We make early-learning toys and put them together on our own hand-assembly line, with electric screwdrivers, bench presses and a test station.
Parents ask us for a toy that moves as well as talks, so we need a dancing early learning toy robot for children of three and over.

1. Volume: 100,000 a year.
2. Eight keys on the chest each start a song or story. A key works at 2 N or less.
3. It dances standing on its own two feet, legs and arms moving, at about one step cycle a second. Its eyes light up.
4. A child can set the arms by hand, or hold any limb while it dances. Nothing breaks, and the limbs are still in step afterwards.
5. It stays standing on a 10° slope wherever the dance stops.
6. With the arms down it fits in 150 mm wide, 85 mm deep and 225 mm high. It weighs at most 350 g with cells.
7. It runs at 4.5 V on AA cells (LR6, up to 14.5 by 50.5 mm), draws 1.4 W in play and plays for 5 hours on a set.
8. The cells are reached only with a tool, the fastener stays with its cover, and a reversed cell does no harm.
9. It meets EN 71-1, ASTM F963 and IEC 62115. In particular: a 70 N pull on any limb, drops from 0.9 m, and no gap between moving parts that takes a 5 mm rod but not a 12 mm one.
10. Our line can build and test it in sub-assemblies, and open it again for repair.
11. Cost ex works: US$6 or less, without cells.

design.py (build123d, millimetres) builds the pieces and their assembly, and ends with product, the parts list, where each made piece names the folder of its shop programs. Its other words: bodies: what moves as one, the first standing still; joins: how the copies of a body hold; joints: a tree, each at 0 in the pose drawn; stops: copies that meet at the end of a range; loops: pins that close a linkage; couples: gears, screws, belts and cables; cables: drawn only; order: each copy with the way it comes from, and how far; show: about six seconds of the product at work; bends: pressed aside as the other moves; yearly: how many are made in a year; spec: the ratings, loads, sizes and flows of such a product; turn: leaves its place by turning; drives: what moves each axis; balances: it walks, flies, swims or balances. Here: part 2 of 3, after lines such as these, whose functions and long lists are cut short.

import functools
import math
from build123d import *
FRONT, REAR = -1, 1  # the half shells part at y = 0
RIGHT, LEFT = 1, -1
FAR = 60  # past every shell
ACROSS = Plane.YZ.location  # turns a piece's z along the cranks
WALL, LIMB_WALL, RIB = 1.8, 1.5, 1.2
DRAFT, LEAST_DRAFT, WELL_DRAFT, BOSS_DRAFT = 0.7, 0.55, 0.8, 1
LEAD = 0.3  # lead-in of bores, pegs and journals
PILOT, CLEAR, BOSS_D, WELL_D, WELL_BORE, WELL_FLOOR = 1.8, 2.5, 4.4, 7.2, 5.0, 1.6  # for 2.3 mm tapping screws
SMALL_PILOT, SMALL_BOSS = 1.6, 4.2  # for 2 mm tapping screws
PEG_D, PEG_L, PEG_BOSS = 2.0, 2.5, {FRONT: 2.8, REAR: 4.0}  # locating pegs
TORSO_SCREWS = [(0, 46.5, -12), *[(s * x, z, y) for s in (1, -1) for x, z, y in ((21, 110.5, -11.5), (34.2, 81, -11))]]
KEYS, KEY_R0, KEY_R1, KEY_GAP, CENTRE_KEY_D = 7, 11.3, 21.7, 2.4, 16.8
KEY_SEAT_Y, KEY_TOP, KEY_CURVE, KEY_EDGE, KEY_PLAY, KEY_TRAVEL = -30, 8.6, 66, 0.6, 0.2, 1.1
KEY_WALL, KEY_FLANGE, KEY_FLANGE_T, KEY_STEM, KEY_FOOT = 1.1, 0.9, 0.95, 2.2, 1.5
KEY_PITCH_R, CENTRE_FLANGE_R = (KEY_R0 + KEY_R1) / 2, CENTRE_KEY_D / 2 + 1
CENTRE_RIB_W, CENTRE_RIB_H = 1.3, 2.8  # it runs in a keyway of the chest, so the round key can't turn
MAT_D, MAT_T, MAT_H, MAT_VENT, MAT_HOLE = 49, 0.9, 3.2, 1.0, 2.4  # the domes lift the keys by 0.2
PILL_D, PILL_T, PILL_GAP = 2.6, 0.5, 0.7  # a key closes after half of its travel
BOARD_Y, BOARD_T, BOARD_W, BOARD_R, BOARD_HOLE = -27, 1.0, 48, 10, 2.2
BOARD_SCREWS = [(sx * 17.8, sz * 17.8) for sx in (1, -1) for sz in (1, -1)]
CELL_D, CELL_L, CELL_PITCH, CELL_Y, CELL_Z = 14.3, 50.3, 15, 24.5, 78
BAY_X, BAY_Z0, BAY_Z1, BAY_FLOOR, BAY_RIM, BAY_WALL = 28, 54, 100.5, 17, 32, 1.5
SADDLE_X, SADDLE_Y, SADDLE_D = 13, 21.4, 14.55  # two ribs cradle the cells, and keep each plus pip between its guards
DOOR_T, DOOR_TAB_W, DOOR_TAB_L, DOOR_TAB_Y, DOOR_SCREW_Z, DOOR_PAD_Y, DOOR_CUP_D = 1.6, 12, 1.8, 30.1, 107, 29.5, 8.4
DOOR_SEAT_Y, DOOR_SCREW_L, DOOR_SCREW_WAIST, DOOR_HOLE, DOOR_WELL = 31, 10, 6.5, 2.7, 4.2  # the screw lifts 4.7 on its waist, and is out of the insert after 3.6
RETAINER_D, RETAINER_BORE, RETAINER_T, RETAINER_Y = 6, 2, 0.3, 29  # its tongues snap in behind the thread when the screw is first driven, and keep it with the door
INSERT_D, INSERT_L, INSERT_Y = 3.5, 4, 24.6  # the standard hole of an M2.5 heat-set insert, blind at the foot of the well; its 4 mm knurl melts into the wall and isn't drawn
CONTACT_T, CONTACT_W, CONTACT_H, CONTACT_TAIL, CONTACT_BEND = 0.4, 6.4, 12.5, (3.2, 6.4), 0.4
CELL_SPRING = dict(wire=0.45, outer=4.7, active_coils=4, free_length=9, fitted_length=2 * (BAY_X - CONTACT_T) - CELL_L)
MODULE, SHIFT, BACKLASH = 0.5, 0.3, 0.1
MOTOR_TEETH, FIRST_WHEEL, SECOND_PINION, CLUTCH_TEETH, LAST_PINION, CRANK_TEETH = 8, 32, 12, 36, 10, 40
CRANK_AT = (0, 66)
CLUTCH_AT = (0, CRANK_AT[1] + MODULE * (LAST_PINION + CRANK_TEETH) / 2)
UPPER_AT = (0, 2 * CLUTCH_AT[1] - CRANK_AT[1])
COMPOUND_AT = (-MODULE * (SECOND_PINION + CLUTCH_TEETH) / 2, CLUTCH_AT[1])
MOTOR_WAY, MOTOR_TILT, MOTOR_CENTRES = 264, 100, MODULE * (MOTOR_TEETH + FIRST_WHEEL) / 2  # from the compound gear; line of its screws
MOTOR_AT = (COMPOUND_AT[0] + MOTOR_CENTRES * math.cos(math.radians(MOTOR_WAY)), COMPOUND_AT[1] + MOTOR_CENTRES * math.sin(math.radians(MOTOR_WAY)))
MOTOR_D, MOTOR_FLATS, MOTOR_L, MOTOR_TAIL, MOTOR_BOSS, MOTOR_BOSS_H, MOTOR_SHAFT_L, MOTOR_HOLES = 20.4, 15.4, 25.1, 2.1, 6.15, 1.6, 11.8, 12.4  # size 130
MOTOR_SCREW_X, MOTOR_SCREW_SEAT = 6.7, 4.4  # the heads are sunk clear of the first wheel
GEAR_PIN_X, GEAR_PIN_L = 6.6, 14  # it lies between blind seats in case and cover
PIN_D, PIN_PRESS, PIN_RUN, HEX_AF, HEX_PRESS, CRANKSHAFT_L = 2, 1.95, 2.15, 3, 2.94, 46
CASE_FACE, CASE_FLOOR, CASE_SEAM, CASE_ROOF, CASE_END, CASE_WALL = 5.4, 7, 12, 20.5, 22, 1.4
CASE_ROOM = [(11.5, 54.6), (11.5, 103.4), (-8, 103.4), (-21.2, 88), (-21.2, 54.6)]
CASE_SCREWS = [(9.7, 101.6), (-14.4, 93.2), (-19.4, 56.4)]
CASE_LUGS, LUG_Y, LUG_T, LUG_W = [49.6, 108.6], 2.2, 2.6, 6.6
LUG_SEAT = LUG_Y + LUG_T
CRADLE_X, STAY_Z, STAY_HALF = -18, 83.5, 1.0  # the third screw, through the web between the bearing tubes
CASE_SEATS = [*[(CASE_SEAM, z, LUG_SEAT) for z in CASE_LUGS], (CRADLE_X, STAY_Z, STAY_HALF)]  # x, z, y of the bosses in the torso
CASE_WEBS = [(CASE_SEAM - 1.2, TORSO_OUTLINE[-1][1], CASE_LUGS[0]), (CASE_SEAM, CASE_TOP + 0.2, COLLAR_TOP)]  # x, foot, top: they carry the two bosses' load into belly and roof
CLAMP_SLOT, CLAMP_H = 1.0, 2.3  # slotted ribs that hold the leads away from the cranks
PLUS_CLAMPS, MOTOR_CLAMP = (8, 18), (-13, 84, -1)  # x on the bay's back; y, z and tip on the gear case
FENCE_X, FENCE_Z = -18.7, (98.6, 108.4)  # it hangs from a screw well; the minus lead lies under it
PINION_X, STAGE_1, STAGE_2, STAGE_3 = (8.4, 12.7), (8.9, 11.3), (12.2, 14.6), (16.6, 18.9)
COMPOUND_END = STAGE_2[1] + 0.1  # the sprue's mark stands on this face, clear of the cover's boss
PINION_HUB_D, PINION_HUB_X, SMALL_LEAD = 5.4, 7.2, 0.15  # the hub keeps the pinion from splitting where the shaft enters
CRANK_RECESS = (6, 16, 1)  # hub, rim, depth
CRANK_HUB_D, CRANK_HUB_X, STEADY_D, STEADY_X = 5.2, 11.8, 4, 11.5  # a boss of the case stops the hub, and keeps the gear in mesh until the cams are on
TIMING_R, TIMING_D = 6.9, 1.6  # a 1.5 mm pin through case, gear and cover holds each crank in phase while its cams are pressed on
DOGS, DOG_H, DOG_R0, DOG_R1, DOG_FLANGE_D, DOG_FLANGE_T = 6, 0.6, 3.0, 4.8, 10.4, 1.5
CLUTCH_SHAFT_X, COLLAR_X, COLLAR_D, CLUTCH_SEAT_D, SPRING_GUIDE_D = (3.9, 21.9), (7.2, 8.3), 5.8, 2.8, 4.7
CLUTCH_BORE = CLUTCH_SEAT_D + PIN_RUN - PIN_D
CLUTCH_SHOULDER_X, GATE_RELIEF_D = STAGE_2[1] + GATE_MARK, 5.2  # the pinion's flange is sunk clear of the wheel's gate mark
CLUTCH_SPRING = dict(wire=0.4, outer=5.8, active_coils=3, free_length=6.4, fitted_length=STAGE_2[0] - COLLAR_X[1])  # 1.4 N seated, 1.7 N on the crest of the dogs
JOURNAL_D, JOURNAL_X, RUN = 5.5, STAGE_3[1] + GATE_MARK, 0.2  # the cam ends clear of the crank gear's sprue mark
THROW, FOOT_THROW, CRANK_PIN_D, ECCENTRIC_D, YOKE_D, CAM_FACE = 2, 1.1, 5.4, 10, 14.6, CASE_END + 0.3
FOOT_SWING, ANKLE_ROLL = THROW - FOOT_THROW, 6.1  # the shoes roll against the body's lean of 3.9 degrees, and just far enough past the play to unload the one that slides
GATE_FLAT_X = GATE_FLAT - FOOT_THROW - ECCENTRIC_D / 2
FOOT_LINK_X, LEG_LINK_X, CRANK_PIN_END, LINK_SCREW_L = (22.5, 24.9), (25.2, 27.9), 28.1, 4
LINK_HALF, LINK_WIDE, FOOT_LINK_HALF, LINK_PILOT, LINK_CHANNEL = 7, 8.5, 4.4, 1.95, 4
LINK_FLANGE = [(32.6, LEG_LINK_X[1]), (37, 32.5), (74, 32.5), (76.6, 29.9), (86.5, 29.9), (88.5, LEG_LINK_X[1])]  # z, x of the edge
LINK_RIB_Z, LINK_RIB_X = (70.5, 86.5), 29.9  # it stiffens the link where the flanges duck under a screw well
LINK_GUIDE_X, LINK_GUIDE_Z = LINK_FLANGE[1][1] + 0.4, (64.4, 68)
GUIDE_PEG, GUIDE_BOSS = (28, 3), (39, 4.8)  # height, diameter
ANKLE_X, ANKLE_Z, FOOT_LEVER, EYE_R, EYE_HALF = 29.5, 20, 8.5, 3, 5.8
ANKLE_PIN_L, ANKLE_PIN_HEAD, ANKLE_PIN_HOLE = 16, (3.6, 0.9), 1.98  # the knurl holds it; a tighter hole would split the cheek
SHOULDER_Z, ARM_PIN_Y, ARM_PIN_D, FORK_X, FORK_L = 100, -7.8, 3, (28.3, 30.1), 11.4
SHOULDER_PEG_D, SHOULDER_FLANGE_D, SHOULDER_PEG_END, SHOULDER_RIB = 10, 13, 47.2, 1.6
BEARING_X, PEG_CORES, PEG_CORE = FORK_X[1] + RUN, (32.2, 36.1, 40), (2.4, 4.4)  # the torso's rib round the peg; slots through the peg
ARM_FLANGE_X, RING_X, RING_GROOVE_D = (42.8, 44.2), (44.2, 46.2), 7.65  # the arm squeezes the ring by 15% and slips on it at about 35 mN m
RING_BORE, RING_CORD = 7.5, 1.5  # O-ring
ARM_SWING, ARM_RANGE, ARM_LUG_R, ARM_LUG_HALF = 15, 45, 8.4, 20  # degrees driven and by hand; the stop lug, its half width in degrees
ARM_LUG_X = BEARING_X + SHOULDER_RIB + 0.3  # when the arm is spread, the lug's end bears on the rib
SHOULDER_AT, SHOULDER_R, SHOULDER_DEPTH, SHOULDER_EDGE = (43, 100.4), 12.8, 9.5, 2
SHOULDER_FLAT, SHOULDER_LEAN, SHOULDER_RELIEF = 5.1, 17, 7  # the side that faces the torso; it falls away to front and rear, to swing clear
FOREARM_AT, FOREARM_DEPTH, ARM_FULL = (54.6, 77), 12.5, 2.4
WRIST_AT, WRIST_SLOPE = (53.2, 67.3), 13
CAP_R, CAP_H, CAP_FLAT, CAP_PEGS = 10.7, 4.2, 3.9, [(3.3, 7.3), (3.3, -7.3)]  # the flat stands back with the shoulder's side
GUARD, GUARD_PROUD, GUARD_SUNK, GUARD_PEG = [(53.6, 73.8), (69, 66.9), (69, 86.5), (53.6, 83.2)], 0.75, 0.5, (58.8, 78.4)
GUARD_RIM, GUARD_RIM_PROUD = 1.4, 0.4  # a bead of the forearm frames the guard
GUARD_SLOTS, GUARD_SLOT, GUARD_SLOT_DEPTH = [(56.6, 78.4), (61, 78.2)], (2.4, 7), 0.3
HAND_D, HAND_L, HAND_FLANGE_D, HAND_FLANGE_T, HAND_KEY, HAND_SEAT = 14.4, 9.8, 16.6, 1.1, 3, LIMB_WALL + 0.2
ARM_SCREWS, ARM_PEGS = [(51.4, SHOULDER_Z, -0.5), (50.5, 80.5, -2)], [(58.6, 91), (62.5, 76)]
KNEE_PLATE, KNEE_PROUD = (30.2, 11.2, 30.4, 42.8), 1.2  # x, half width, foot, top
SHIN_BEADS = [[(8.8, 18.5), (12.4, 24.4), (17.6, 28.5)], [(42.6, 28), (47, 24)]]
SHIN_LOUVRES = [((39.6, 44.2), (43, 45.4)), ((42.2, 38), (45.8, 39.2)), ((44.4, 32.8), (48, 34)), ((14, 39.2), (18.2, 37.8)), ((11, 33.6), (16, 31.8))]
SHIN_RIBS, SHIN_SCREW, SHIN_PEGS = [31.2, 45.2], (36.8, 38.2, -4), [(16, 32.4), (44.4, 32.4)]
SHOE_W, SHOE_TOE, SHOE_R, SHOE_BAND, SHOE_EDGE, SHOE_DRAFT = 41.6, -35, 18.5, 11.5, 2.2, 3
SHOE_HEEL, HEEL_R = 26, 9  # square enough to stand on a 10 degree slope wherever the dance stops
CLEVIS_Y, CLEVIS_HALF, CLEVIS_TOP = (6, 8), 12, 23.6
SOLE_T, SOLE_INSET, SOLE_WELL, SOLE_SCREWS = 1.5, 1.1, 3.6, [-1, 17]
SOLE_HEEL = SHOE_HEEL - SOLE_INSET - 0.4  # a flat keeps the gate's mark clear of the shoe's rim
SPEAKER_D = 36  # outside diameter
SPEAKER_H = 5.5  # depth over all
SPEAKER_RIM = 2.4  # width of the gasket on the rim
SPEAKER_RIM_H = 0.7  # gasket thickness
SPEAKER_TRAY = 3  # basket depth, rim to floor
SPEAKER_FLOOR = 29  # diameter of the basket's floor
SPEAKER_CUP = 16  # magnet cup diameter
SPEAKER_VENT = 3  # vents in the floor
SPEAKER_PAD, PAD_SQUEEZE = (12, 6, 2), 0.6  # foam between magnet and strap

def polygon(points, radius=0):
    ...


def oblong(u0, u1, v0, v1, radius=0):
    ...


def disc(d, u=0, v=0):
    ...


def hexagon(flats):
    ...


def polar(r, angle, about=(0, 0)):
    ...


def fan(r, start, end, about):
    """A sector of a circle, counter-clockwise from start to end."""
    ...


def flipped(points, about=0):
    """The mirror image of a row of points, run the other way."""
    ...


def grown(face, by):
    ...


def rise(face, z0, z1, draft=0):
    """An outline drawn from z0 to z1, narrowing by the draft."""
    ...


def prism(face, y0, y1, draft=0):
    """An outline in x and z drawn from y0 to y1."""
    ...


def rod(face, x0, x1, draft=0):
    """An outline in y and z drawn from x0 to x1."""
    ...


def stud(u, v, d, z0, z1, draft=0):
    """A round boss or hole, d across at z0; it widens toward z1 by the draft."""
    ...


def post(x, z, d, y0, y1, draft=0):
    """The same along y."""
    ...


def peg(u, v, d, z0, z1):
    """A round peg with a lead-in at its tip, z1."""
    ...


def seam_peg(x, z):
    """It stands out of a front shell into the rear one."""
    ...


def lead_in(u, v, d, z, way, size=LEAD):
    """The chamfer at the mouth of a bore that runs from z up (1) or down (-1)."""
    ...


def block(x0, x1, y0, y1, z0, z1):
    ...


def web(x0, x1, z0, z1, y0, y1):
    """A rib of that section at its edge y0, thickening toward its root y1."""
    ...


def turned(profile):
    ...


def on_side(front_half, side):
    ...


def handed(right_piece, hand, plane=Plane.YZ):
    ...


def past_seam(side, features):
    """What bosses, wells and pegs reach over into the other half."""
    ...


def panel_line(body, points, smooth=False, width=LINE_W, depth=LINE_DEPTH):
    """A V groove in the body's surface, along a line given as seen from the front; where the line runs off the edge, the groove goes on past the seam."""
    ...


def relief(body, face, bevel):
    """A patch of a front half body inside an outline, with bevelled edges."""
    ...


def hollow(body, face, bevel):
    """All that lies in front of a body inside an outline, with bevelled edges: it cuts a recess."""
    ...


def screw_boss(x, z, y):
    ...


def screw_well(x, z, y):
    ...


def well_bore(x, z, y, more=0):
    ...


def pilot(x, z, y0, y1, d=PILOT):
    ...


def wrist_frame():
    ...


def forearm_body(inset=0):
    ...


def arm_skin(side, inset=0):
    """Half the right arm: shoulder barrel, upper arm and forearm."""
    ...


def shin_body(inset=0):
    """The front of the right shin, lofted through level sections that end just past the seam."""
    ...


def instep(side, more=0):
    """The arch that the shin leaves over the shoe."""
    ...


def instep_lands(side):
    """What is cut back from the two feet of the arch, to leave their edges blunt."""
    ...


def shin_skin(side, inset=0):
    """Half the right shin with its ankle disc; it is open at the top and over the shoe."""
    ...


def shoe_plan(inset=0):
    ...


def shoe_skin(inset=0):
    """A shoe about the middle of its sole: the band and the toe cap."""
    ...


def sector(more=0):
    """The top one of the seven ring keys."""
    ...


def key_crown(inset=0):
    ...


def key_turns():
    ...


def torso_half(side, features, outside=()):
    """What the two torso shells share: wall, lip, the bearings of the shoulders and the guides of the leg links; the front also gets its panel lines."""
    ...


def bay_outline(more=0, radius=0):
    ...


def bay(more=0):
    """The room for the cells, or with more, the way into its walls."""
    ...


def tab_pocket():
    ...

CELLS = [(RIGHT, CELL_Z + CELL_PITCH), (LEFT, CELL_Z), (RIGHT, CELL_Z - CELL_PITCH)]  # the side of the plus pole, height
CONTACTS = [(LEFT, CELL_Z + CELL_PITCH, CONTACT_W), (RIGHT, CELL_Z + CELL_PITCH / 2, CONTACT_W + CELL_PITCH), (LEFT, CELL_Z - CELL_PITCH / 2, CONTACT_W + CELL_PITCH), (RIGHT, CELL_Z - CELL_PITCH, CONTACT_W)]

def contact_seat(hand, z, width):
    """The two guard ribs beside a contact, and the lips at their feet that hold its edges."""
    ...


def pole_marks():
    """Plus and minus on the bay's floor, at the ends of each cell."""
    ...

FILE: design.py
def make_torso_rear():
    back, hood, insert_end = BAY_FLOOR - BAY_WALL, DOOR_TAB_W / 2 + 1.8, INSERT_Y - INSERT_L
    with BuildPart() as shell:
        outside = [prism(bay_outline(BAY_WALL + 0.35, 1.5), back, BAY_RIM, DRAFT), prism(oblong(-hood, hood, BAY_Z0 - DOOR_TAB_L - 2, BAY_Z0), 20, BAY_RIM, DRAFT), post(0, DOOR_SCREW_Z, DOOR_CUP_D, DOOR_PAD_Y, INSERT_Y, BOSS_DRAFT)]
        features = [prism(bay_outline(BAY_WALL + 0.1, 1.2), BAY_RIM + 1, back, LEAST_DRAFT), post(0, DOOR_SCREW_Z, DOOR_CUP_D - 1.2, insert_end - 2.3, FAR, BOSS_DRAFT)]
        features += [screw_well(x, z, y).mirror(Plane.XY.offset(z)) for x, z, y in TORSO_SCREWS]
        features += [web(s * (BAY_X + 1), s * 31.6, 81 - 1.6, 81 + 1.6, back + 0.5, 30) for s in (1, -1)]  # ties the side wells to the bay
        features += [post(x, z, BOSS_D, y, FAR, BOSS_DRAFT) for x, z, y in CASE_SEATS]
        features += [web(CASE_SEAM - 1.3, CASE_SEAM + 1.3, CASE_LUGS[0] + 1.4, BAY_Z0 - 1, back + 0.5, 30)]  # ties the lower one to the bay
        features += [web(x - RIB / 2, x + RIB / 2, z0, z1, LUG_SEAT + 0.5, 30) for x, z0, z1 in CASE_WEBS]
        cradle = web(CRADLE_X - RIB / 2, CRADLE_X + RIB / 2, CRANK_AT[1] - 6, UPPER_AT[1] + 6, 1.5, back + 0.5)  # for the gear case's bearing tubes
        features += [cradle - [rod(disc(JOURNAL_D + RUN + 2 * RIB + 0.2, *at), -30, 0) for at in (CRANK_AT, UPPER_AT)]]
        features += [web(FENCE_X - RIB / 2, FENCE_X + RIB / 2, *FENCE_Z, TORSO_SCREWS[1][2] + 0.5, 30)]  # keeps the leads' slack off the left cam and fork
        low = CELL_Z - CELL_PITCH
        features += [block(x - RIB / 2, x + RIB / 2, back - CLAMP_H, back + 0.5, low + s * CLAMP_SLOT / 2, low + s * (CLAMP_SLOT / 2 + RIB)) for x in PLUS_CLAMPS for s in (1, -1)]
        add(torso_half(REAR, features, outside))
        add([bay(), tab_pocket()], mode=Mode.SUBTRACT)
        add([web(-20, 20, z - RIB / 2, z + RIB / 2, BAY_FLOOR + 3, BAY_FLOOR - 0.5) for z in (CELL_Z - CELL_PITCH / 2, CELL_Z + CELL_PITCH / 2)])
        seats = [rod(disc(SADDLE_D, CELL_Y, z), -BAY_X, BAY_X) for hand, z in CELLS]
        add([web(s * SADDLE_X - RIB / 2, s * SADDLE_X + RIB / 2, BAY_Z0 - 0.5, BAY_Z1 + 0.5, SADDLE_Y, BAY_FLOOR - 0.5).cut(*seats) for s in (1, -1)])
        add([solid for contact in CONTACTS for solid in contact_seat(*contact)] + pole_marks())
        holes = [block(hand * (BAY_X - 1.2), hand * BAY_X, back - 1, BAY_FLOOR + 0.5, z - CONTACT_TAIL[0] / 2 - 0.3, z + CONTACT_TAIL[0] / 2 + 0.3) for hand, z, w in CONTACTS]
        holes += [well_bore(*s) for s in TORSO_SCREWS] + [post(x, z, CLEAR, y, y + 2) for x, z, y in TORSO_SCREWS]
        holes += [pilot(x, z, y, y + 14) for x, z, y in CASE_SEATS]
        holes += [post(0, DOOR_SCREW_Z, RETAINER_D + 0.3, RETAINER_Y, BAY_RIM), post(0, DOOR_SCREW_Z, DOOR_WELL, INSERT_Y, BAY_RIM, WELL_DRAFT), post(0, DOOR_SCREW_Z, INSERT_D, INSERT_Y, insert_end - 1, -LEAST_DRAFT)]
        add(holes, mode=Mode.SUBTRACT)
    return shell.part


def make_door():
    top, half, inner, tip = BAY_RIM + DOOR_T, DOOR_TAB_W / 2, DOOR_TAB_Y - RIB, BAY_Z0 - DOOR_TAB_L
    hook = [(inner, tip), (DOOR_TAB_Y, tip), (DOOR_TAB_Y, BAY_Z0 + 0.15), (top - 0.4, BAY_Z0 + 0.22), (top - 0.4, BAY_Z0 + 1.45), (inner, BAY_Z0 + 1.35)]  # its riser leans for draft
    with BuildPart() as door:
        with BuildSketch(Plane.XZ.offset(-BAY_RIM)):
            add(bay_outline(BAY_WALL + 0.1, 1.5))
            with Locations((0, DOOR_SCREW_Z - 3)):
                Rectangle(DOOR_CUP_D - 1, 6)
        extrude(amount=-DOOR_T)
        add(prism(oblong(-half - 0.3, half + 0.3, BAY_Z0 - 4, BAY_Z0 + 0.3), top, BAY_RIM, DRAFT), mode=Mode.SUBTRACT)  # notch over the tab
        add(post(0, DOOR_SCREW_Z, DOOR_CUP_D, top, DOOR_PAD_Y, -DRAFT))
        add(rod(polygon(hook), -FAR, FAR) & prism(oblong(-half, half, 0, 2 * FAR), DOOR_TAB_Y - RIB, top, DRAFT))
        add([post(0, DOOR_SCREW_Z, 5.6, DOOR_SEAT_Y, top + 1), post(0, DOOR_SCREW_Z, DOOR_HOLE, DOOR_PAD_Y - 1, top)], mode=Mode.SUBTRACT)
    return door.part


SECTOR_FEET = [polar(KEY_R1 - 0.2, 90), polar(KEY_R0 + 0.1, 90)]
CENTRE_FEET = [polar(CENTRE_KEY_D / 2, 90 + 360 * k / KEYS + 180 / KEYS) for k in (0, 3, 5)]


def key_feet(spots):
    """They land on the board and spare the mat's dome."""
    return [stud(u, v, KEY_FOOT, -KEY_FLANGE_T, KEY_SEAT_Y - BOARD_Y + KEY_TRAVEL) for u, v in spots]


def make_sector_key():
    with BuildPart() as key:
        add(rise(sector(), 0, KEY_TOP + 1, LEAST_DRAFT) & key_crown())
        fillet(key.faces().filter_by(GeomType.SPHERE)[0].outer_wire().edges(), KEY_EDGE)
        add(rise(sector(KEY_FLANGE), -KEY_FLANGE_T, 0))
        add(rise(sector(-KEY_WALL), -KEY_FLANGE_T - 0.5, KEY_TOP + 1, LEAST_DRAFT) & key_crown(KEY_WALL + 0.2), mode=Mode.SUBTRACT)
        add([stud(0, KEY_PITCH_R, KEY_STEM, 0, KEY_TOP, LEAST_DRAFT) & key_crown(0.6), *key_feet(SECTOR_FEET)])  # the stem presses the mat's dome
    return key.part


def make_centre_key():
    r, lean, roof = CENTRE_KEY_D / 2, KEY_TOP * math.tan(math.radians(0.6)), KEY_WALL + 0.2
    crown = lambda u, inset: (u, KEY_TOP - KEY_CURVE + math.sqrt((KEY_CURVE - inset) ** 2 - u**2))
    rim, eave, root = crown(r - lean, 0), crown(r - KEY_WALL - lean, roof), crown(KEY_STEM / 2 + lean, roof)
    with BuildPart() as key:
        with BuildSketch(Plane.XZ) as profile:
            with BuildLine():
                ThreePointArc((0, KEY_TOP), crown(r / 2, 0), rim)
                Polyline(rim, (r, 0), (CENTRE_FLANGE_R, 0), (CENTRE_FLANGE_R, -KEY_FLANGE_T), (r - KEY_WALL + 0.02, -KEY_FLANGE_T), eave)  # flange
                ThreePointArc(eave, crown(r / 2, roof), root)
                Polyline(root, (KEY_STEM / 2, 0), (0, 0), (0, KEY_TOP))  # stem
            make_face()
            fillet(profile.vertices().sort_by_distance(rim)[0], KEY_EDGE)
        revolve(axis=Axis.Z)
        add([*key_feet(CENTRE_FEET), block(-CENTRE_RIB_W / 2, CENTRE_RIB_W / 2, 0.05 - CENTRE_FLANGE_R, 0.5 - r, 0, CENTRE_RIB_H)])
    return key.part


KEY_SPOTS = [(0, 0), *[polar(KEY_PITCH_R, 90 + 360 * k / KEYS) for k in range(KEYS)]]


def mat_dome_room():
    """It leaves a web of 0.5 at 34 degrees, flat enough to snap over at about 1.5 N."""
    return turned([(0, -1), (3, -1), (3, 0.6), (1.6, 1.55), (PILL_D / 2, 1.55), (PILL_D / 2, PILL_GAP + PILL_T), (0, PILL_GAP + PILL_T)])


def make_key_mat():
    with BuildPart() as mat:
        with BuildSketch():
            Circle(MAT_D / 2)
            with Locations(*BOARD_SCREWS):
                Circle(SMALL_BOSS / 2 + 0.15, mode=Mode.SUBTRACT)
            with Locations(*CENTRE_FEET, *[(turn * Pos(*foot)).position for turn in key_turns() for foot in SECTOR_FEET]):
                Circle(MAT_HOLE / 2, mode=Mode.SUBTRACT)
        extrude(amount=MAT_T)
        with Locations(*KEY_SPOTS):
            add(turned([(0, 0.3), (3.5, 0.3), (3.5, MAT_T), (2, 1.9), (2, MAT_H), (0, MAT_H)]))
            add(mat_dome_room(), mode=Mode.SUBTRACT)
        with PolarLocations(KEY_PITCH_R / 2, KEYS, 90):  # air passages between the domes
            Box(KEY_PITCH_R - 5, MAT_VENT, 0.6, mode=Mode.SUBTRACT)
    return mat.part


def board_outline():
    return oblong(-BOARD_W / 2, BOARD_W / 2, -BOARD_W / 2, BOARD_W / 2, BOARD_R)


def make_main_board():
    with BuildPart() as board:
        with BuildSketch():
            add(board_outline())
            with Locations(*BOARD_SCREWS):
                Circle(BOARD_HOLE / 2, mode=Mode.SUBTRACT)
        extrude(amount=BOARD_T)
    return board.part


def contact_outline(width):
    side = [(CONTACT_TAIL[0] / 2, -CONTACT_TAIL[1]), (CONTACT_TAIL[0] / 2, 0), (width / 2, 0), (width / 2, CONTACT_H - 1.5), (width / 2 - 1.5, CONTACT_H)]
    return side + flipped(side)


CONTACT_R, CONTACT_HOLE = 0.4, (1.5, 2)  # corners; diameter and height of the hole for plating racks


def contact(width, bent=True):
    """Its tail goes through the bay's floor and is bent over behind it."""
    start = CONTACT_BEND - BAY_WALL - 0.02
    allowance, bend = math.pi / 2 * (CONTACT_BEND + CONTACT_T / 2), Axis((0, start, CONTACT_T + CONTACT_BEND), (-1, 0, 0))
    with BuildPart() as plate:
        with BuildSketch():
            add(polygon(contact_outline(width), CONTACT_R))
            with Locations((0, CONTACT_HOLE[1])):
                Circle(CONTACT_HOLE[0] / 2, mode=Mode.SUBTRACT)
        extrude(amount=CONTACT_T)
        if bent:
            end = (plate.part & block(-FAR, FAR, -FAR, start - allowance, -1, 1)).solid()
            add(block(-FAR, FAR, -FAR, start, -1, 1), mode=Mode.SUBTRACT)
            revolve(plate.faces().sort_by(Axis.Y)[0], bend, 90)
            add((Pos(0, allowance) * end).rotate(bend, 90))
    return plate.part


def make_end_contact():
    return contact(CONTACT_W)


def make_bridge_contact():
    return contact(CONTACT_W + CELL_PITCH)


def coil(wire, outer, fitted_length, **_):
    with BuildPart() as spring:
        with BuildSketch():
            Circle(outer / 2)
            Circle(outer / 2 - wire, mode=Mode.SUBTRACT)
        extrude(amount=fitted_length)
    return spring.part


def make_cell_spring():
    return coil(**CELL_SPRING)


# Gearbox


def gear_outline(teeth, shift):
    """Involute teeth of 20 degrees; the first one points along x."""
    pitch, pressure = MODULE * teeth / 2, math.radians(20)
    base, tip, root = pitch * math.cos(pressure), pitch + MODULE * (0.95 + shift), pitch + MODULE * (shift - 1.25)
    involute = lambda angle: math.tan(angle) - angle
    at_pitch = (MODULE * (math.pi / 2 + 2 * shift * math.tan(pressure)) - BACKLASH / 2) / (2 * pitch)
    half = lambda r: math.degrees(at_pitch + involute(pressure) - involute(math.acos(min(base / r, 1))))
    radii, edges = [max(root, base), (max(root, base) + tip) / 2, tip], []
    for k in range(teeth):
        a, b = 360 * k / teeth, 360 * (k + 1) / teeth
        up, down = [polar(r, a - half(r)) for r in radii], [polar(r, a + half(r)) for r in radii[::-1]]
        floor = [down[-1], *([polar(root, a + half(root)), polar(root, b - half(root))] if root < base else []), polar(radii[0], b - half(radii[0]))]
        edges += [Edge.make_three_point_arc(*up), Edge.make_line(up[-1], down[0]), Edge.make_three_point_arc(*down)]
        edges += [Edge.make_line(p, q) for p, q in zip(floor, floor[1:])]
    return Face(Wire(edges))


def meshed(at, teeth, mate_at, mate_teeth, mate_turn):
    """The angle at which a gear's teeth stand in the gaps of its mate."""
    line = math.degrees(math.atan2(at[1] - mate_at[1], at[0] - mate_at[0]))
    return line + 180 - 180 / teeth - (mate_turn - line) * mate_teeth / teeth


def make_motor_pinion():
    with BuildPart() as pinion:
        with BuildSketch(Plane.XY.offset(PINION_X[0])):
            add(gear_outline(MOTOR_TEETH, SHIFT))
        extrude(amount=PINION_X[1] - PINION_X[0])
        add(stud(0, 0, PINION_HUB_D, PINION_HUB_X, PINION_X[0]))
        add([stud(0, 0, PIN_PRESS, 0, CASE_END), lead_in(0, 0, PIN_PRESS, PINION_HUB_X, 1)], mode=Mode.SUBTRACT)
    return pinion.part


def make_compound_gear():
    with BuildPart() as gear:
        add(rise(gear_outline(FIRST_WHEEL, -SHIFT), *STAGE_1))
        add(rise(gear_outline(SECOND_PINION, SHIFT), STAGE_1[1], COMPOUND_END))
        add([stud(0, 0, PIN_RUN, 0, CASE_END), lead_in(0, 0, PIN_RUN, STAGE_1[0], 1)], mode=Mode.SUBTRACT)
    return gear.part


def dogs(more=0):
    """The clutch's sloping teeth, which stand out of the pinion's flange toward the wheel."""
    z = STAGE_2[1]
    tooth = rod(polygon([(-0.9 - more, z), (-0.3 - more, z - DOG_H - more), (0.3 + more, z - DOG_H - more), (0.9 + more, z)]), DOG_R0 - 5 * more, DOG_R1 + 5 * more)
    return [Rot(0, 0, 360 * k / DOGS) * tooth for k in range(DOGS)]


def make_clutch_wheel():
    guide_end = COLLAR_X[1] + DOG_H + 0.4
    with BuildPart() as wheel:
        add(rise(gear_outline(CLUTCH_TEETH, -SHIFT), *STAGE_2))
        add(stud(0, 0, SPRING_GUIDE_D, guide_end, STAGE_2[0]))
        add([stud(0, 0, CLUTCH_BORE, 0, CASE_END), lead_in(0, 0, CLUTCH_BORE, guide_end, 1), *dogs(0.02)], mode=Mode.SUBTRACT)
    return wheel.part


def make_clutch_pinion():
    with BuildPart() as pinion:
        add(stud(0, 0, DOG_FLANGE_D, STAGE_2[1], STAGE_2[1] + DOG_FLANGE_T))
        add(dogs())
        add(rise(gear_outline(LAST_PINION, SHIFT), STAGE_2[1] + DOG_FLANGE_T, CASE_ROOF - 0.2))
        add(stud(0, 0, GATE_RELIEF_D, STAGE_2[1], CLUTCH_SHOULDER_X), mode=Mode.SUBTRACT)
        add([stud(0, 0, PIN_PRESS, 0, CASE_END), lead_in(0, 0, PIN_PRESS, CLUTCH_SHOULDER_X, 1, SMALL_LEAD)], mode=Mode.SUBTRACT)
    return pinion.part


def shaft_profile():
    (a, b), (c, d), r, seat = CLUTCH_SHAFT_X, COLLAR_X, PIN_D / 2, CLUTCH_SEAT_D / 2
    return [(0, a), (r - 0.2, a), (r, a + LEAD), (r, c), (COLLAR_D / 2, c), (COLLAR_D / 2, d), (seat, d), (seat, CLUTCH_SHOULDER_X), (r, CLUTCH_SHOULDER_X), (r, b - LEAD), (r - 0.2, b), (0, b)]


def make_clutch_shaft():
    """The collar seats the spring. The pinion is pressed over a knurl up to the shoulder, which sets the spring's length."""
    with BuildPart() as shaft:
        with BuildSketch(Plane.XZ):
            Polygon(*shaft_profile(), align=None)
        revolve(axis=Axis.Z)
    return shaft.part


def make_clutch_spring():
    return coil(**CLUTCH_SPRING)


def make_crank_gear():
    hub, rim, depth = CRANK_RECESS
    with BuildPart() as gear:
        add(rise(gear_outline(CRANK_TEETH, -SHIFT), *STAGE_3))
        add(stud(0, 0, CRANK_HUB_D, CRANK_HUB_X, STAGE_3[0], LEAST_DRAFT))
        add(stud(0, 0, rim, STAGE_3[1] - depth, STAGE_3[1]) - stud(0, 0, hub, 0, CASE_END), mode=Mode.SUBTRACT)  # cored to an even web
        add([rise(hexagon(HEX_PRESS), 0, CASE_END), lead_in(0, 0, HEX_AF, CRANK_HUB_X, 1), stud(TIMING_R, 0, TIMING_D, 0, CASE_END)], mode=Mode.SUBTRACT)
    return gear.part


def make_crankshaft():
    with BuildPart() as shaft:
        with BuildSketch():
            RegularPolygon(HEX_AF / 2, 6, major_radius=False, rotation=30)
        extrude(amount=CRANKSHAFT_L / 2, both=True)
    return shaft.part


def make_cam():
    """Journal, eccentric for the foot link, and crank pin for the leg link."""
    face, shoulder = CAM_FACE, FOOT_LINK_X[1] + 0.15
    with BuildPart() as cam:
        add(peg(0, 0, JOURNAL_D, face, JOURNAL_X))
        add(peg(-FOOT_THROW, 0, ECCENTRIC_D, face, shoulder))
        add(block(-ECCENTRIC_D, GATE_FLAT_X, -ECCENTRIC_D, ECCENTRIC_D, face, shoulder), mode=Mode.SUBTRACT)
        add(peg(-THROW, 0, CRANK_PIN_D, shoulder, CRANK_PIN_END))
        add([rise(hexagon(HEX_PRESS), JOURNAL_X, CRANKSHAFT_L / 2), stud(-THROW, 0, PILOT, CRANK_PIN_END, CRANK_PIN_END - LINK_SCREW_L - 0.5)], mode=Mode.SUBTRACT)
        add(lead_in(0, 0, HEX_AF, JOURNAL_X, 1), mode=Mode.SUBTRACT)
    return cam.part


def case_outline(more=0):
    face = polygon(CASE_ROOM)
    face = face.fillet_2d(1.6, face.vertices().filter_by(lambda v: v.Y > 100 and v.X > 0 or v.Y < 60 and v.X < 0))
    face = face.fillet_2d(9, [v for v in face.vertices() if any(math.dist((v.X, v.Y), CASE_ROOM[k]) < 0.01 for k in (0, 2, 3))])
    return grown(face, more) if more else face


def case_lugs(toward):
    """Half of each of the two lugs by which the case is screwed to the torso; the screw lies in the seam."""
    roots = (CASE_ROOM[0][1] + 0.2, CASE_ROOM[1][1] + 0.6)
    lugs = []
    for z, root in zip(CASE_LUGS, roots):
        lug = disc(LUG_W, 0, 0).fuse(polygon([(0, -LUG_W / 2), (0, LUG_W / 2), (root - z, LUG_W / 2 + 1), (root - z, -LUG_W / 2 - 1)])).face() - disc(CLEAR)
        lugs.append(Pos(0, z, CASE_SEAM) * rod(lug.face(), 0, 2 * LUG_SEAT) & rise(oblong(LUG_Y, LUG_SEAT, 0, 3 * FAR), CASE_SEAM, toward, DRAFT))
    return lugs


def motor_screws():
    return [polar(s * MOTOR_HOLES / 2, MOTOR_TILT, MOTOR_AT) for s in (1, -1)]


def timing_holes():
    return [stud(y + TIMING_R, z, TIMING_D, 0, FAR) for y, z in (CRANK_AT, UPPER_AT)]


def make_gear_case():
    bore, tube_end = JOURNAL_D + RUN, -CASE_END
    side = [(STAY_Z + CLEAR / 2 + 0.06, tube_end), (STAY_Z + CLEAR / 2, CRADLE_X)]
    stay_slot = polygon(side + flipped(side, STAY_Z)).fuse(disc(CLEAR, STAY_Z, CRADLE_X)).face()
    with BuildPart() as case:
        add(rise(case_outline(CASE_WALL), CASE_SEAM, CASE_FACE, DRAFT))
        add(case_lugs(CASE_FACE))
        add(rise(case_outline(), CASE_SEAM, CASE_FLOOR, DRAFT), mode=Mode.SUBTRACT)
        add([stud(*at, bore + 2 * RIB, tube_end, CASE_FACE + 0.5, LEAST_DRAFT) for at in (CRANK_AT, UPPER_AT)])  # bearing tubes of the left cams
        add(rise(oblong(-RIB, RIB, CRANK_AT[1] + 3, UPPER_AT[1] - 3), CASE_FACE + 0.5, CRADLE_X - 3, LEAST_DRAFT))
        add([stud(*at, BOSS_D + 0.2, CASE_SEAM, CASE_FLOOR - 0.5, BOSS_DRAFT) for at in CASE_SCREWS])
        add([stud(*COMPOUND_AT, 4.2, CASE_FLOOR, STAGE_1[0] - 0.2), stud(*CLUTCH_AT, 4.6, CASE_FACE - 2, CASE_FACE)])
        y, z, tip = MOTOR_CLAMP
        add(rise(oblong(y - 0.8, y + 0.8, z - 2, z + 2), CASE_FACE + 0.5, tip, LEAST_DRAFT) - block(y - 1, y + 1, z - CLAMP_SLOT / 2, z + CLAMP_SLOT / 2, tip, tip + CLAMP_H + 0.6))
        add([stud(*at, STEADY_D + 2 * RIB, STEADY_X, CASE_FLOOR - 0.5, BOSS_DRAFT) for at in (CRANK_AT, UPPER_AT)])
        holes = [stud(*at, bore + 0.02, tube_end, CASE_FACE, -LEAST_DRAFT) + stud(*at, STEADY_D, CASE_FACE, STEADY_X, LEAST_DRAFT) for at in (CRANK_AT, UPPER_AT)] + timing_holes()
        holes += [lead_in(*at, STEADY_D + 0.1, STEADY_X, -1) for at in (CRANK_AT, UPPER_AT)]
        holes += [stud(*at, PILOT, 0, CASE_END) for at in CASE_SCREWS] + [stud(*at, 2.2, 0, CASE_END) for at in motor_screws()]
        holes += [stud(*at, MOTOR_SCREW_SEAT, MOTOR_SCREW_X, CASE_FLOOR) for at in motor_screws()] + [rod(stay_slot, -2 * RIB, 2 * RIB)]
        holes += [stud(*MOTOR_AT, MOTOR_BOSS + 0.15, 0, CASE_END), stud(*COMPOUND_AT, PIN_D + 0.06, GEAR_PIN_X - 0.1, CASE_END), stud(*CLUTCH_AT, PIN_RUN, CASE_FACE - 1.7, CASE_END)]
        add(holes, mode=Mode.SUBTRACT)
        add([*[lead_in(*at, bore, tube_end, 1) for at in (CRANK_AT, UPPER_AT)], lead_in(*COMPOUND_AT, PIN_D, STAGE_1[0] - 0.2, -1), lead_in(*CLUTCH_AT, PIN_RUN, CASE_FLOOR, -1)], mode=Mode.SUBTRACT)
    return case.part


def make_gear_cover():
    with BuildPart() as cover:
        add(rise(case_outline(CASE_WALL), CASE_SEAM, CASE_END, DRAFT))
        add(case_lugs(CASE_END))
        add(rise(case_outline(), CASE_SEAM, CASE_ROOF, DRAFT), mode=Mode.SUBTRACT)
        add([stud(*at, BOSS_D + 0.4, CASE_SEAM, CASE_ROOF + 0.5, BOSS_DRAFT) for at in CASE_SCREWS])
        add(stud(*COMPOUND_AT, 4.4, STAGE_2[1] + 0.6, CASE_ROOF + 0.5, BOSS_DRAFT))
        holes = [stud(*at, JOURNAL_D + RUN, 0, FAR) for at in (CRANK_AT, UPPER_AT)] + [stud(*at, CLEAR, CASE_END, CASE_SEAM, LEAST_DRAFT) for at in CASE_SCREWS]
        add(holes + timing_holes() + [stud(*COMPOUND_AT, PIN_D + 0.06, 0, GEAR_PIN_X + GEAR_PIN_L + 0.2), stud(*CLUTCH_AT, PIN_RUN, 0, FAR)], mode=Mode.SUBTRACT)
        add([*[lead_in(*at, JOURNAL_D + RUN, CASE_END, -1) for at in (CRANK_AT, UPPER_AT)], lead_in(*COMPOUND_AT, PIN_D, STAGE_2[1] + 0.6, 1), lead_in(*CLUTCH_AT, PIN_RUN, CASE_ROOF, 1)], mode=Mode.SUBTRACT)
    return cover.part


# Legs


def slot(d, travel, v, upright=True):
    """A slot about the height v for a pin that moves by the travel each way."""
    r = d / 2
    ends = [(0, -travel), (0, travel)] if upright else [(-travel, 0), (travel, 0)]
    middle = oblong(-r, r, -travel, travel) if upright else oblong(-travel, travel, -r, r)
    return Pos(0, v) * middle.fuse(*[disc(d, *end) for end in ends]).face()


def eye_bore():
    """For the ankle's pin, which comes from behind."""
    return post(ANKLE_X, ANKLE_Z, PIN_RUN, -EYE_HALF, EYE_HALF) + post(ANKLE_X, ANKLE_Z, PIN_RUN + 2 * LEAD, EYE_HALF, EYE_HALF - LEAD - 0.1, -45)

def make_leg_link(hand=RIGHT):
    (x0, x1), notch, top = LEG_LINK_X, SHIN_RIBS[0], SHOULDER_Z + 3
    edge = [(EYE_HALF - 0.3, ANKLE_Z - 1), (EYE_HALF - 0.3, 25), (LINK_WIDE, 27.5), (LINK_WIDE, notch - 0.8), (LINK_HALF, notch - 0.8), (LINK_HALF, notch + 0.8), (LINK_WIDE, notch + 0.8), (LINK_WIDE, 36)]
    edge += [(LINK_HALF, 40), (LINK_HALF, UPPER_AT[1] + 4)]
    finger = [(0, UPPER_AT[1] + 8), (ARM_PIN_Y + 2, top), (ARM_PIN_Y - 1.6, top), (ARM_PIN_Y - 3, SHOULDER_Z), (-LINK_HALF, UPPER_AT[1] - 5)]
    eye = polygon([(x0, ANKLE_Z - EYE_R - 0.07), (ANKLE_X, ANKLE_Z - EYE_R), (ANKLE_X, ANKLE_Z + EYE_R), (x0, ANKLE_Z + EYE_R + 0.07)]).fuse(disc(2 * EYE_R, ANKLE_X, ANKLE_Z)).face()
    with BuildPart() as link:
        with BuildSketch(Plane.XY.offset(x0)):
            add(polygon(edge + finger + flipped(edge[:-1]), 0.3))
            add([disc(CRANK_PIN_D + RUN, *CRANK_AT), slot(CRANK_PIN_D + RUN, 0.5, UPPER_AT[1])], mode=Mode.SUBTRACT)
        extrude(amount=x1 - x0)
        add(Plane.YZ.to_local_coords(prism(eye, -FAR, FAR)) & rise(oblong(-EYE_HALF, EYE_HALF, 0, FAR), x0, FAR, DRAFT))
        flange_edge = rod(polygon([(LINK_FLANGE[0][0], x0), *LINK_FLANGE, (LINK_FLANGE[-1][0], x0)]), -FAR, FAR)
        add([rise(oblong(s * LINK_CHANNEL, s * (LINK_HALF - 0.1), 0, top), x1, FAR, DRAFT) & flange_edge for s in (1, -1)])  # against a sideways pull on the leg
        add(rise(oblong(-RIB, RIB, *LINK_RIB_Z), x1, LINK_RIB_X, DRAFT))
        add(stud(ARM_PIN_Y, SHOULDER_Z, ARM_PIN_D + 0.04, x1, FORK_X[1] - 0.1, -DRAFT))
        add([stud(0, *GUIDE_PEG, x0, FOOT_LINK_X[0]), stud(0, *GUIDE_BOSS, x0, FOOT_LINK_X[0] - 0.2)])
        add([stud(0, GUIDE_BOSS[0], LINK_PILOT, 0, FAR), Plane.YZ.to_local_coords(eye_bore())], mode=Mode.SUBTRACT)
    return handed(link.part, hand, Plane.XY)


def make_foot_link():
    (x0, x1), swing, pin_x = FOOT_LINK_X, FOOT_SWING, ANKLE_X - FOOT_LEVER
    with BuildPart() as link:
        with BuildSketch(Plane.XY.offset(x0)):
            add([oblong(-FOOT_LINK_HALF, FOOT_LINK_HALF, ANKLE_Z - EYE_R, CRANK_AT[1]), slot(YOKE_D, swing, CRANK_AT[1], False)])
            add([slot(ECCENTRIC_D + RUN, swing + 0.15, CRANK_AT[1], False), *[slot(d + RUN, swing + 0.15, z) for z, d in (GUIDE_PEG, GUIDE_BOSS)]], mode=Mode.SUBTRACT)
        extrude(amount=x1 - x0)
        add(rise(oblong(-FOOT_LINK_HALF, FOOT_LINK_HALF, ANKLE_Z - EYE_R, ANKLE_Z + EYE_R), x0, pin_x - 1.4, DRAFT))
        add(block(-10, 10, ANKLE_Z - PIN_RUN / 2, ANKLE_Z + PIN_RUN / 2, 0, pin_x + PIN_D / 2 + 0.3), mode=Mode.SUBTRACT)  # fork for the shoe's pin
    return link.part


def knee_line(inset=0):
    x, half, foot, top = KNEE_PLATE
    side = [(x + half - inset, foot - 1.6 - 3 * bool(inset)), (x + half - inset - 0.5, foot + 3), (x + 0.7 * (half - inset), top - 3.2 - 0.7 * inset)]
    return [*side, (x, top - inset), *flipped(side, x)]


def knee_plate():
    line = knee_line(0.9)
    plan = Face(Wire([Edge.make_spline(line), Edge.make_line(line[-1], line[0])]))
    return (shin_body(-KNEE_PROUD) & prism(plan, -8, -FAR)) - prism(instep(FRONT, 1.6), -FAR / 2, 1, DRAFT)


@functools.cache
def shin_half(side):
    x, z, y = SHIN_SCREW
    passage = [web(x0, x1, 20, FAR, side * y, -side) for x0, x1, y in ((FOOT_LINK_X[0] - 0.4, LEG_LINK_X[0] + 1, FOOT_LINK_HALF + 0.4), (LEG_LINK_X[0] - 0.03, LEG_LINK_X[1] + 0.03, LINK_HALF + 0.05))]
    passage += [web(LEG_LINK_X[1], LINK_GUIDE_X, LINK_FLANGE[1][0], FAR, side * (LINK_HALF + 0.05), -side)]
    with BuildPart() as half:
        add(shin_skin(side))
        add([on_side(panel_line(shin_body(), line, width=1.7, depth=0.55), side) for line in SHIN_LOUVRES], mode=Mode.SUBTRACT)
        if side == FRONT:
            add([panel_line(shin_body(), line, True, 1.0, 0.4) for line in (knee_line(), *SHIN_BEADS)], mode=Mode.SUBTRACT)
            add(knee_plate())
        ribs = [web(0, FAR, v - RIB / 2, v + RIB / 2, 0, side * 22) - passage for v in SHIN_RIBS]  # they hold the leg link
        if side == FRONT:
            ribs += [screw_boss(x, z, y)] + [post(u, v, PEG_BOSS[side], 0, -FAR, BOSS_DRAFT) for u, v in SHIN_PEGS] + [seam_peg(u, v) for u, v in SHIN_PEGS]
            holes = [pilot(x, z, y, y - 8)]
        else:
            ribs += [screw_well(x, z, y)] + [post(u, v, PEG_BOSS[side], 0, FAR, BOSS_DRAFT) for u, v in SHIN_PEGS]
            holes = [well_bore(x, z, y), post(x, z, CLEAR, y, 0)] + [pilot(u, v, 0, 8, PEG_D + 0.1) for u, v in SHIN_PEGS]
        add(shin_skin(side, LIMB_WALL).cut(*ribs), mode=Mode.SUBTRACT)
        add(past_seam(side, ribs))
        add(holes + instep_lands(side), mode=Mode.SUBTRACT)
    return half.part


def make_shin(side, hand):
    return handed(shin_half(side), hand)


def shoe_pin_holes():
    """For the ankle's pin and, on the inner side, the foot link's; the third hole lets one shoe serve both legs."""
    end, cone = CLEVIS_Y[1] + 0.5, LEAD + 0.5
    return [post(x, ANKLE_Z, ANKLE_PIN_HOLE, -end, end) + post(x, ANKLE_Z, ANKLE_PIN_HOLE + 2 * cone, end, end - cone - 0.1, -45) for x in (-FOOT_LEVER, 0, FOOT_LEVER)]


def make_shoe():
    (y0, y1), deck = CLEVIS_Y, SHOE_BAND - LIMB_WALL
    with BuildPart() as shoe:
        add(shoe_skin())
        add(shoe_skin(LIMB_WALL), mode=Mode.SUBTRACT)
        add([rise(oblong(-CLEVIS_HALF, CLEVIS_HALF, s * (y0 - 0.08), s * (y1 + 0.08)), deck + 0.5, CLEVIS_TOP, LEAST_DRAFT) for s in (1, -1)])  # cheeks for the two pins
        add([stud(0, y, BOSS_D, SOLE_WELL, deck + 0.5, BOSS_DRAFT) for y in SOLE_SCREWS])
        holes = [stud(0, y, PILOT, SOLE_WELL, deck + 0.3) for y in SOLE_SCREWS] + shoe_pin_holes()
        add(holes + [rise(shoe_plan(SOLE_INSET - 0.1), 0, SOLE_T)], mode=Mode.SUBTRACT)
    return shoe.part


def pin_profile():
    (d, h), r = ANKLE_PIN_HEAD, PIN_D / 2
    return [(0, -ANKLE_PIN_L), (r - 0.2, -ANKLE_PIN_L), (r, LEAD - ANKLE_PIN_L), (r, 0), (d / 2, 0), (d / 2, h - LEAD), (d / 2 - LEAD, h), (0, h)]


def make_ankle_pin():
    """It is knurled under the head, where it sits in the shoe's rear cheek."""
    with BuildPart() as pin:
        with BuildSketch(Plane.XZ):
            Polygon(*pin_profile(), align=None)
        revolve(axis=Axis.Z)
    return pin.part


def make_sole():
    with BuildPart() as sole:
        add(rise(shoe_plan(SOLE_INSET), 0, SOLE_T))
        add(block(-SHOE_W, SHOE_W, SOLE_HEEL, SHOE_HEEL, 0, SOLE_T), mode=Mode.SUBTRACT)
        with Locations(*[(0, y) for y in SOLE_SCREWS]):
            add(stud(0, 0, WELL_D + 0.4, SOLE_T, SOLE_WELL))
            add([stud(0, 0, WELL_BORE, 0, SOLE_WELL - 1.3), stud(0, 0, CLEAR, 0, SOLE_WELL)], mode=Mode.SUBTRACT)
    return sole.part


# Arms


def make_arm_cam():
    """Fork, peg, flanges and ring groove of a shoulder, about the point where its axis crosses the middle of the robot."""
    (x0, x1), gap = FORK_X, ARM_PIN_D / 2 + 0.06
    lever = disc(SHOULDER_FLANGE_D).fuse(polygon([(0, -4.6), (0, 4.6), (-FORK_L, 3.2), (-FORK_L, -3.2)], 0.6)).face()
    slab = [prism(oblong(x0, x1, -10, 10), 0, side * 20, LEAST_DRAFT) for side in (FRONT, REAR)]
    with BuildPart() as cam:
        add(rod(lever, x0 - 1, x1 + 1) & slab[0].fuse(slab[1]))
        add([rod(disc(SHOULDER_PEG_D), x1 - 0.5, ARM_FLANGE_X[0]), rod(disc(SHOULDER_FLANGE_D), *ARM_FLANGE_X), rod(disc(RING_GROOVE_D), *RING_X)])
        add(ACROSS * peg(0, 0, SHOULDER_PEG_D, RING_X[1], SHOULDER_PEG_END))
        add(prism(oblong(x0 - 1, x1 + RUN, -gap - 0.1, gap + 0.1), -FORK_L - 1, ARM_PIN_Y + THROW + 1.9, LEAST_DRAFT), mode=Mode.SUBTRACT)
        add(prism(oblong(x0 - 1, x1 + 1, -gap - 0.1 - LEAD, gap + 0.1 + LEAD), -FORK_L, 2 * LEAD - FORK_L, 45), mode=Mode.SUBTRACT)
        add([prism(oblong(u, u + PEG_CORE[0], -PEG_CORE[1] / 2, PEG_CORE[1] / 2, 0.8), 6 * side, 0, LEAST_DRAFT) for u in PEG_CORES for side in (FRONT, REAR)], mode=Mode.SUBTRACT)
    return cam.part


def arm_notches():
    """The openings that straddle the seam: shoulder peg and wrist."""
    wrist = stud(WRIST_AT[0], 0, HAND_D + 0.3, 0, SHOULDER_Z) & wrist_frame() * block(-2 * FAR, 2 * FAR, -FAR, FAR, -2 * FAR, HAND_SEAT + 0.5)
    return [rod(disc(SHOULDER_PEG_D + RUN, 0, SHOULDER_Z), 0, SHOULDER_PEG_END), wrist]


def cap_frame(hand=RIGHT):
    return Pos(hand * SHOULDER_AT[0], -SHOULDER_DEPTH, SHOULDER_AT[1]) * Rot(90, 0, 0) * Rot(0, 0, hand * SHOULDER_LEAN + 90 - 90 * hand)


def guard_recess():
    return (prism(grown(polygon(GUARD, 1), 0.1), 1, -FAR) - forearm_body(GUARD_SUNK)).solids()


@functools.cache
def arm_half(side):
    seat, catch, ring_rib = HAND_SEAT + HAND_FLANGE_T + 0.1, ARM_FLANGE_X[0] - RUN, SHOULDER_PEG_D / 2 + 1.6
    with BuildPart() as half:
        add(arm_skin(side))
        add(on_side(rod(fan(ARM_LUG_R, 90, 90 + ARM_LUG_HALF, (0, SHOULDER_Z)), ARM_LUG_X, SHOULDER_AT[0]), side))  # stop lug
        if side == FRONT:
            add(relief(forearm_body(-GUARD_RIM_PROUD), grown(polygon(GUARD, 1), GUARD_RIM), GUARD_RIM_PROUD + 0.2))
            add(guard_recess(), mode=Mode.SUBTRACT)
        features = [wrist_frame() * web(-7.5, 7.5, seat, seat + RIB, side * HAND_KEY, side * 14)]  # lies on the hand's flange, beside its lugs
        features += [web(catch - SHOULDER_RIB, catch, SHOULDER_Z - 14, SHOULDER_Z + 14, 0, side * SHOULDER_DEPTH)]  # behind the arm cam's flange
        features += [web(RING_X[0] + RUN, RING_X[1] + 3 * RUN, SHOULDER_Z - ring_rib, SHOULDER_Z + ring_rib, 0, side * SHOULDER_DEPTH)]  # round the friction ring
        features += [post(u, v, PEG_BOSS[side], 0, side * FAR, BOSS_DRAFT) for u, v in ARM_PEGS]
        if side == FRONT:
            features += [screw_boss(*s) for s in ARM_SCREWS] + [seam_peg(u, v) for u, v in ARM_PEGS]
            holes = [pilot(x, z, y, y - 7.7) for x, z, y in ARM_SCREWS]
            holes += [cap_frame() * stud(u, v, PEG_D + 0.1, 1, -LIMB_WALL - 0.2) for u, v in CAP_PEGS] + [post(*GUARD_PEG, PEG_D + 0.1, -9, -FAR)]
        else:
            features += [screw_well(*s) for s in ARM_SCREWS]
            holes = [well_bore(*s) for s in ARM_SCREWS] + [post(x, z, CLEAR, y, y + 2) for x, z, y in ARM_SCREWS] + [pilot(u, v, 0, PEG_L + 0.7, PEG_D + 0.1) for u, v in ARM_PEGS]
        add(arm_skin(side, LIMB_WALL).cut(*features), mode=Mode.SUBTRACT)
        add(past_seam(side, features))
        add(arm_notches() + holes, mode=Mode.SUBTRACT)
    return half.part


def make_arm(side, hand):
    return handed(arm_half(side), hand)


def cap_body(inset=0):
    r, h = CAP_R - inset, CAP_H - inset
    crown = Edge.make_spline([(r, 0), (0.93 * r, 0.36 * h), (0.62 * r, 0.78 * h), (0, h)], [(-0.12, 1), (-1, 0)])
    face = Face(Wire([crown, *Wire.make_polygon([(0, h), (0, 0), (r, 0)], close=False).edges()]))
    return (Rot(0, 0, 180) * Solid.revolve(Plane.XZ * face, 360, Axis.Z) & rise(oblong(inset - CAP_FLAT, FAR, -FAR, FAR), 0, 10, 2)).solid()


def make_shoulder_cap():
    with BuildPart() as cap:
        add(cap_body())
        add(cap_body(1.3), mode=Mode.SUBTRACT)
        add([peg(u, v, PEG_D, 0.5, -2) + (stud(u, v, PEG_D, 0, CAP_H) & cap_body(0.6)) for u, v in CAP_PEGS])
    return cap.part


@functools.cache
def right_guard():
    with BuildPart() as guard:
        add(forearm_body(-GUARD_PROUD) & prism(polygon(GUARD, 1), -0.1, -FAR))
        w, h = GUARD_SLOT
        slots = [hollow(forearm_body(GUARD_SLOT_DEPTH - GUARD_PROUD), oblong(x - w / 2, x + w / 2, z - h / 2, z + h / 2, 0.9), GUARD_SLOT_DEPTH) for x, z in GUARD_SLOTS]
        add([forearm_body(GUARD_SUNK - 0.03), *slots], mode=Mode.SUBTRACT)
        add(Rot(90, 0, 0) * peg(*GUARD_PEG, PEG_D, FOREARM_DEPTH, FOREARM_DEPTH - 3.2))
    return guard.part


def make_guard(hand):
    return handed(right_guard(), hand)


def hand_body(inset=0):
    r = HAND_D / 2 - inset
    low = HAND_D / 2 - HAND_L
    face = Face(Wire([Edge.make_three_point_arc((0, low - r), polar(r, -45, (0, low)), (r, low)), *Wire.make_polygon([(r, low), (r + 0.1, 7), (0, 7), (0, low - r)], close=False).edges()]))
    return Solid.revolve(Plane.XZ * face, 360, Axis.Z)


def make_hand():
    """A round tip about the middle of the wrist; its flange slopes with the wrist."""
    slope, seat = Rot(0, WRIST_SLOPE, 0), HAND_SEAT
    with BuildPart() as hand:
        add(hand_body() & slope * (block(-FAR, FAR, -FAR, FAR, -FAR, seat + 0.5) + block(-FAR, FAR, 0.15 - HAND_KEY, HAND_KEY - 0.15, 0, seat + HAND_FLANGE_T + 1.4)))
        add(stud(0, 0, HAND_FLANGE_D, -10, 10) & slope * block(-FAR, FAR, -FAR, FAR, seat, seat + HAND_FLANGE_T))
        add(hand_body(1.3), mode=Mode.SUBTRACT)
    return hand.part


# Bought parts


def make_speaker_basket():
    a, b, g = SPEAKER_D / 2 - SPEAKER_RIM - 0.8, SPEAKER_FLOOR / 2, -SPEAKER_RIM_H
    with BuildPart() as basket:
        with BuildSketch(Plane.XZ):  # 0.5 mm sheet, pressed to a tray with a flat rim
            with BuildLine():
                Polyline((0, -SPEAKER_TRAY), (b, -SPEAKER_TRAY), (a, g), (SPEAKER_D / 2, g), (SPEAKER_D / 2, g - 0.5), (a + 0.5, g - 0.5), (b + 0.4, -SPEAKER_TRAY - 0.5), (0, -SPEAKER_TRAY - 0.5), close=True)
            make_face()
        revolve(axis=Axis.Z)
        with PolarLocations((SPEAKER_CUP + SPEAKER_FLOOR) / 4, 6):
            Cylinder(SPEAKER_VENT / 2, 100, mode=Mode.SUBTRACT)
        with Locations((0, 0, -SPEAKER_H)):
            Cylinder(SPEAKER_CUP / 2, SPEAKER_H - SPEAKER_TRAY, align=(Align.CENTER, Align.CENTER, Align.MIN))  # the magnet in its cup
        fillet(basket.edges().group_by(Axis.Z)[0], 0.5)
    return basket.part


def make_speaker_cone():
    a, g, c = SPEAKER_D / 2 - SPEAKER_RIM, -SPEAKER_RIM_H, SPEAKER_CUP * 0.36
    roll, low = 0.07 * SPEAKER_D, -SPEAKER_TRAY + 0.6
    with BuildPart() as cone:
        with BuildSketch(Plane.XZ):  # rim, roll, cone and dome: one curve drawn twice, 0.25 mm apart
            with BuildLine():
                for up in (0, 0.25):
                    Line((a - 0.02, g + up), (a - 0.8, g + up))
                    ThreePointArc((a - 0.8, g + up), (a - 0.8 - roll / 2, g + up + 0.1 * roll), (a - 0.8 - roll, g + up))
                    Line((a - 0.8 - roll, g + up), (c, low + up))
                    ThreePointArc((c, low + up), (c / 2, low + up + 0.19 * c), (0, low + up + 0.25 * c))
                Line((a - 0.02, g), (a - 0.02, g + 0.25))
                Line((0, low + 0.25 * c), (0, low + 0.25 * c + 0.25))
            make_face()
        revolve(axis=Axis.Z)
    return cone.part


def make_speaker_gasket():
    with BuildPart() as gasket:
        Cylinder(SPEAKER_D / 2, SPEAKER_RIM_H, align=(Align.CENTER, Align.CENTER, Align.MAX))
        Cylinder(SPEAKER_D / 2 - SPEAKER_RIM, SPEAKER_RIM_H, align=(Align.CENTER, Align.CENTER, Align.MAX), mode=Mode.SUBTRACT)
    return gasket.part


def make_speaker_terminals():
    wide = (SPEAKER_FLOOR - SPEAKER_CUP) / 2 - 0.6
    with BuildPart() as terminals:
        with Locations((0, -(SPEAKER_FLOOR + SPEAKER_CUP) / 4, -SPEAKER_TRAY - 0.5)):
            Box(SPEAKER_CUP * 0.38, wide, 0.6, align=(Align.CENTER, Align.CENTER, Align.MAX))
        with Locations((-SPEAKER_CUP * 0.1, -(SPEAKER_FLOOR + SPEAKER_CUP) / 4, -SPEAKER_TRAY - 1.1), (SPEAKER_CUP * 0.1, -(SPEAKER_FLOOR + SPEAKER_CUP) / 4, -SPEAKER_TRAY - 1.1)):
            Cylinder(min(wide, SPEAKER_CUP * 0.2) * 0.4, 0.2, align=(Align.CENTER, Align.CENTER, Align.MAX))  # solder
    return terminals.part


UP, DOWN = (Align.CENTER, Align.CENTER, Align.MIN), (Align.CENTER, Align.CENTER, Align.MAX)


def make_screw(d, length, head, high, tapping=True, washer=0, waist=0):
    """A pan head screw with a cross recess; it bears on z = 0."""
    tip = [(0.1 * d, -length), (d / 2, 0.8 * d - length)] if tapping else [(0.38 * d, -length), (d / 2, 0.12 * d - length)]
    neck = [(d / 2, -waist), (0.38 * d, -waist), (0.38 * d, 0)] if waist else [(d / 2, 0)]
    brim = [(washer / 2, 0), (washer / 2, 0.6), (head / 2, 0.6)] if washer else [(head / 2, 0)]
    with BuildPart() as screw:
        with BuildSketch(Plane.XZ):
            Polygon((0, -length), *tip, *neck, *brim, (head / 2, 0.55 * high), (0.32 * head, high), (0, high), align=None)
        revolve(axis=Axis.Z)
        with Locations((0, 0, high)):
            Box(0.5 * head, 0.5, 0.5 * high, align=DOWN, mode=Mode.SUBTRACT)
            Box(0.5, 0.5 * head, 0.5 * high, align=DOWN, mode=Mode.SUBTRACT)
    return screw.part


def make_insert():
    with BuildPart() as insert:
        Cylinder(INSERT_D / 2, INSERT_L, align=DOWN)
        Hole(1.25)
    return insert.part


def make_retainer():
    with BuildPart() as washer:
        with BuildSketch():
            Circle(RETAINER_D / 2)
            Circle(RETAINER_BORE / 2, mode=Mode.SUBTRACT)
            for turn in (0, 90):
                Rectangle(RETAINER_D - 1.6, 0.4, rotation=turn, mode=Mode.SUBTRACT)
        extrude(amount=RETAINER_T)
    return washer.part


def make_friction_ring():
    with BuildPart() as ring:
        Torus((RING_BORE + RING_CORD) / 2, RING_CORD / 2)
    return ring.part


def make_speaker_pad():
    with BuildPart() as pad:
        Box(*SPEAKER_PAD, align=UP)
    return pad.part


def make_carbon_pill():
    with BuildPart() as pill:
        Cylinder(PILL_D / 2, PILL_T, align=UP)
    return pill.part


def make_gear_pin():
    with BuildPart() as pin:
        Cylinder(PIN_D / 2, GEAR_PIN_L, align=UP)
        chamfer(pin.edges().filter_by(GeomType.CIRCLE), 0.2)
    return pin.part
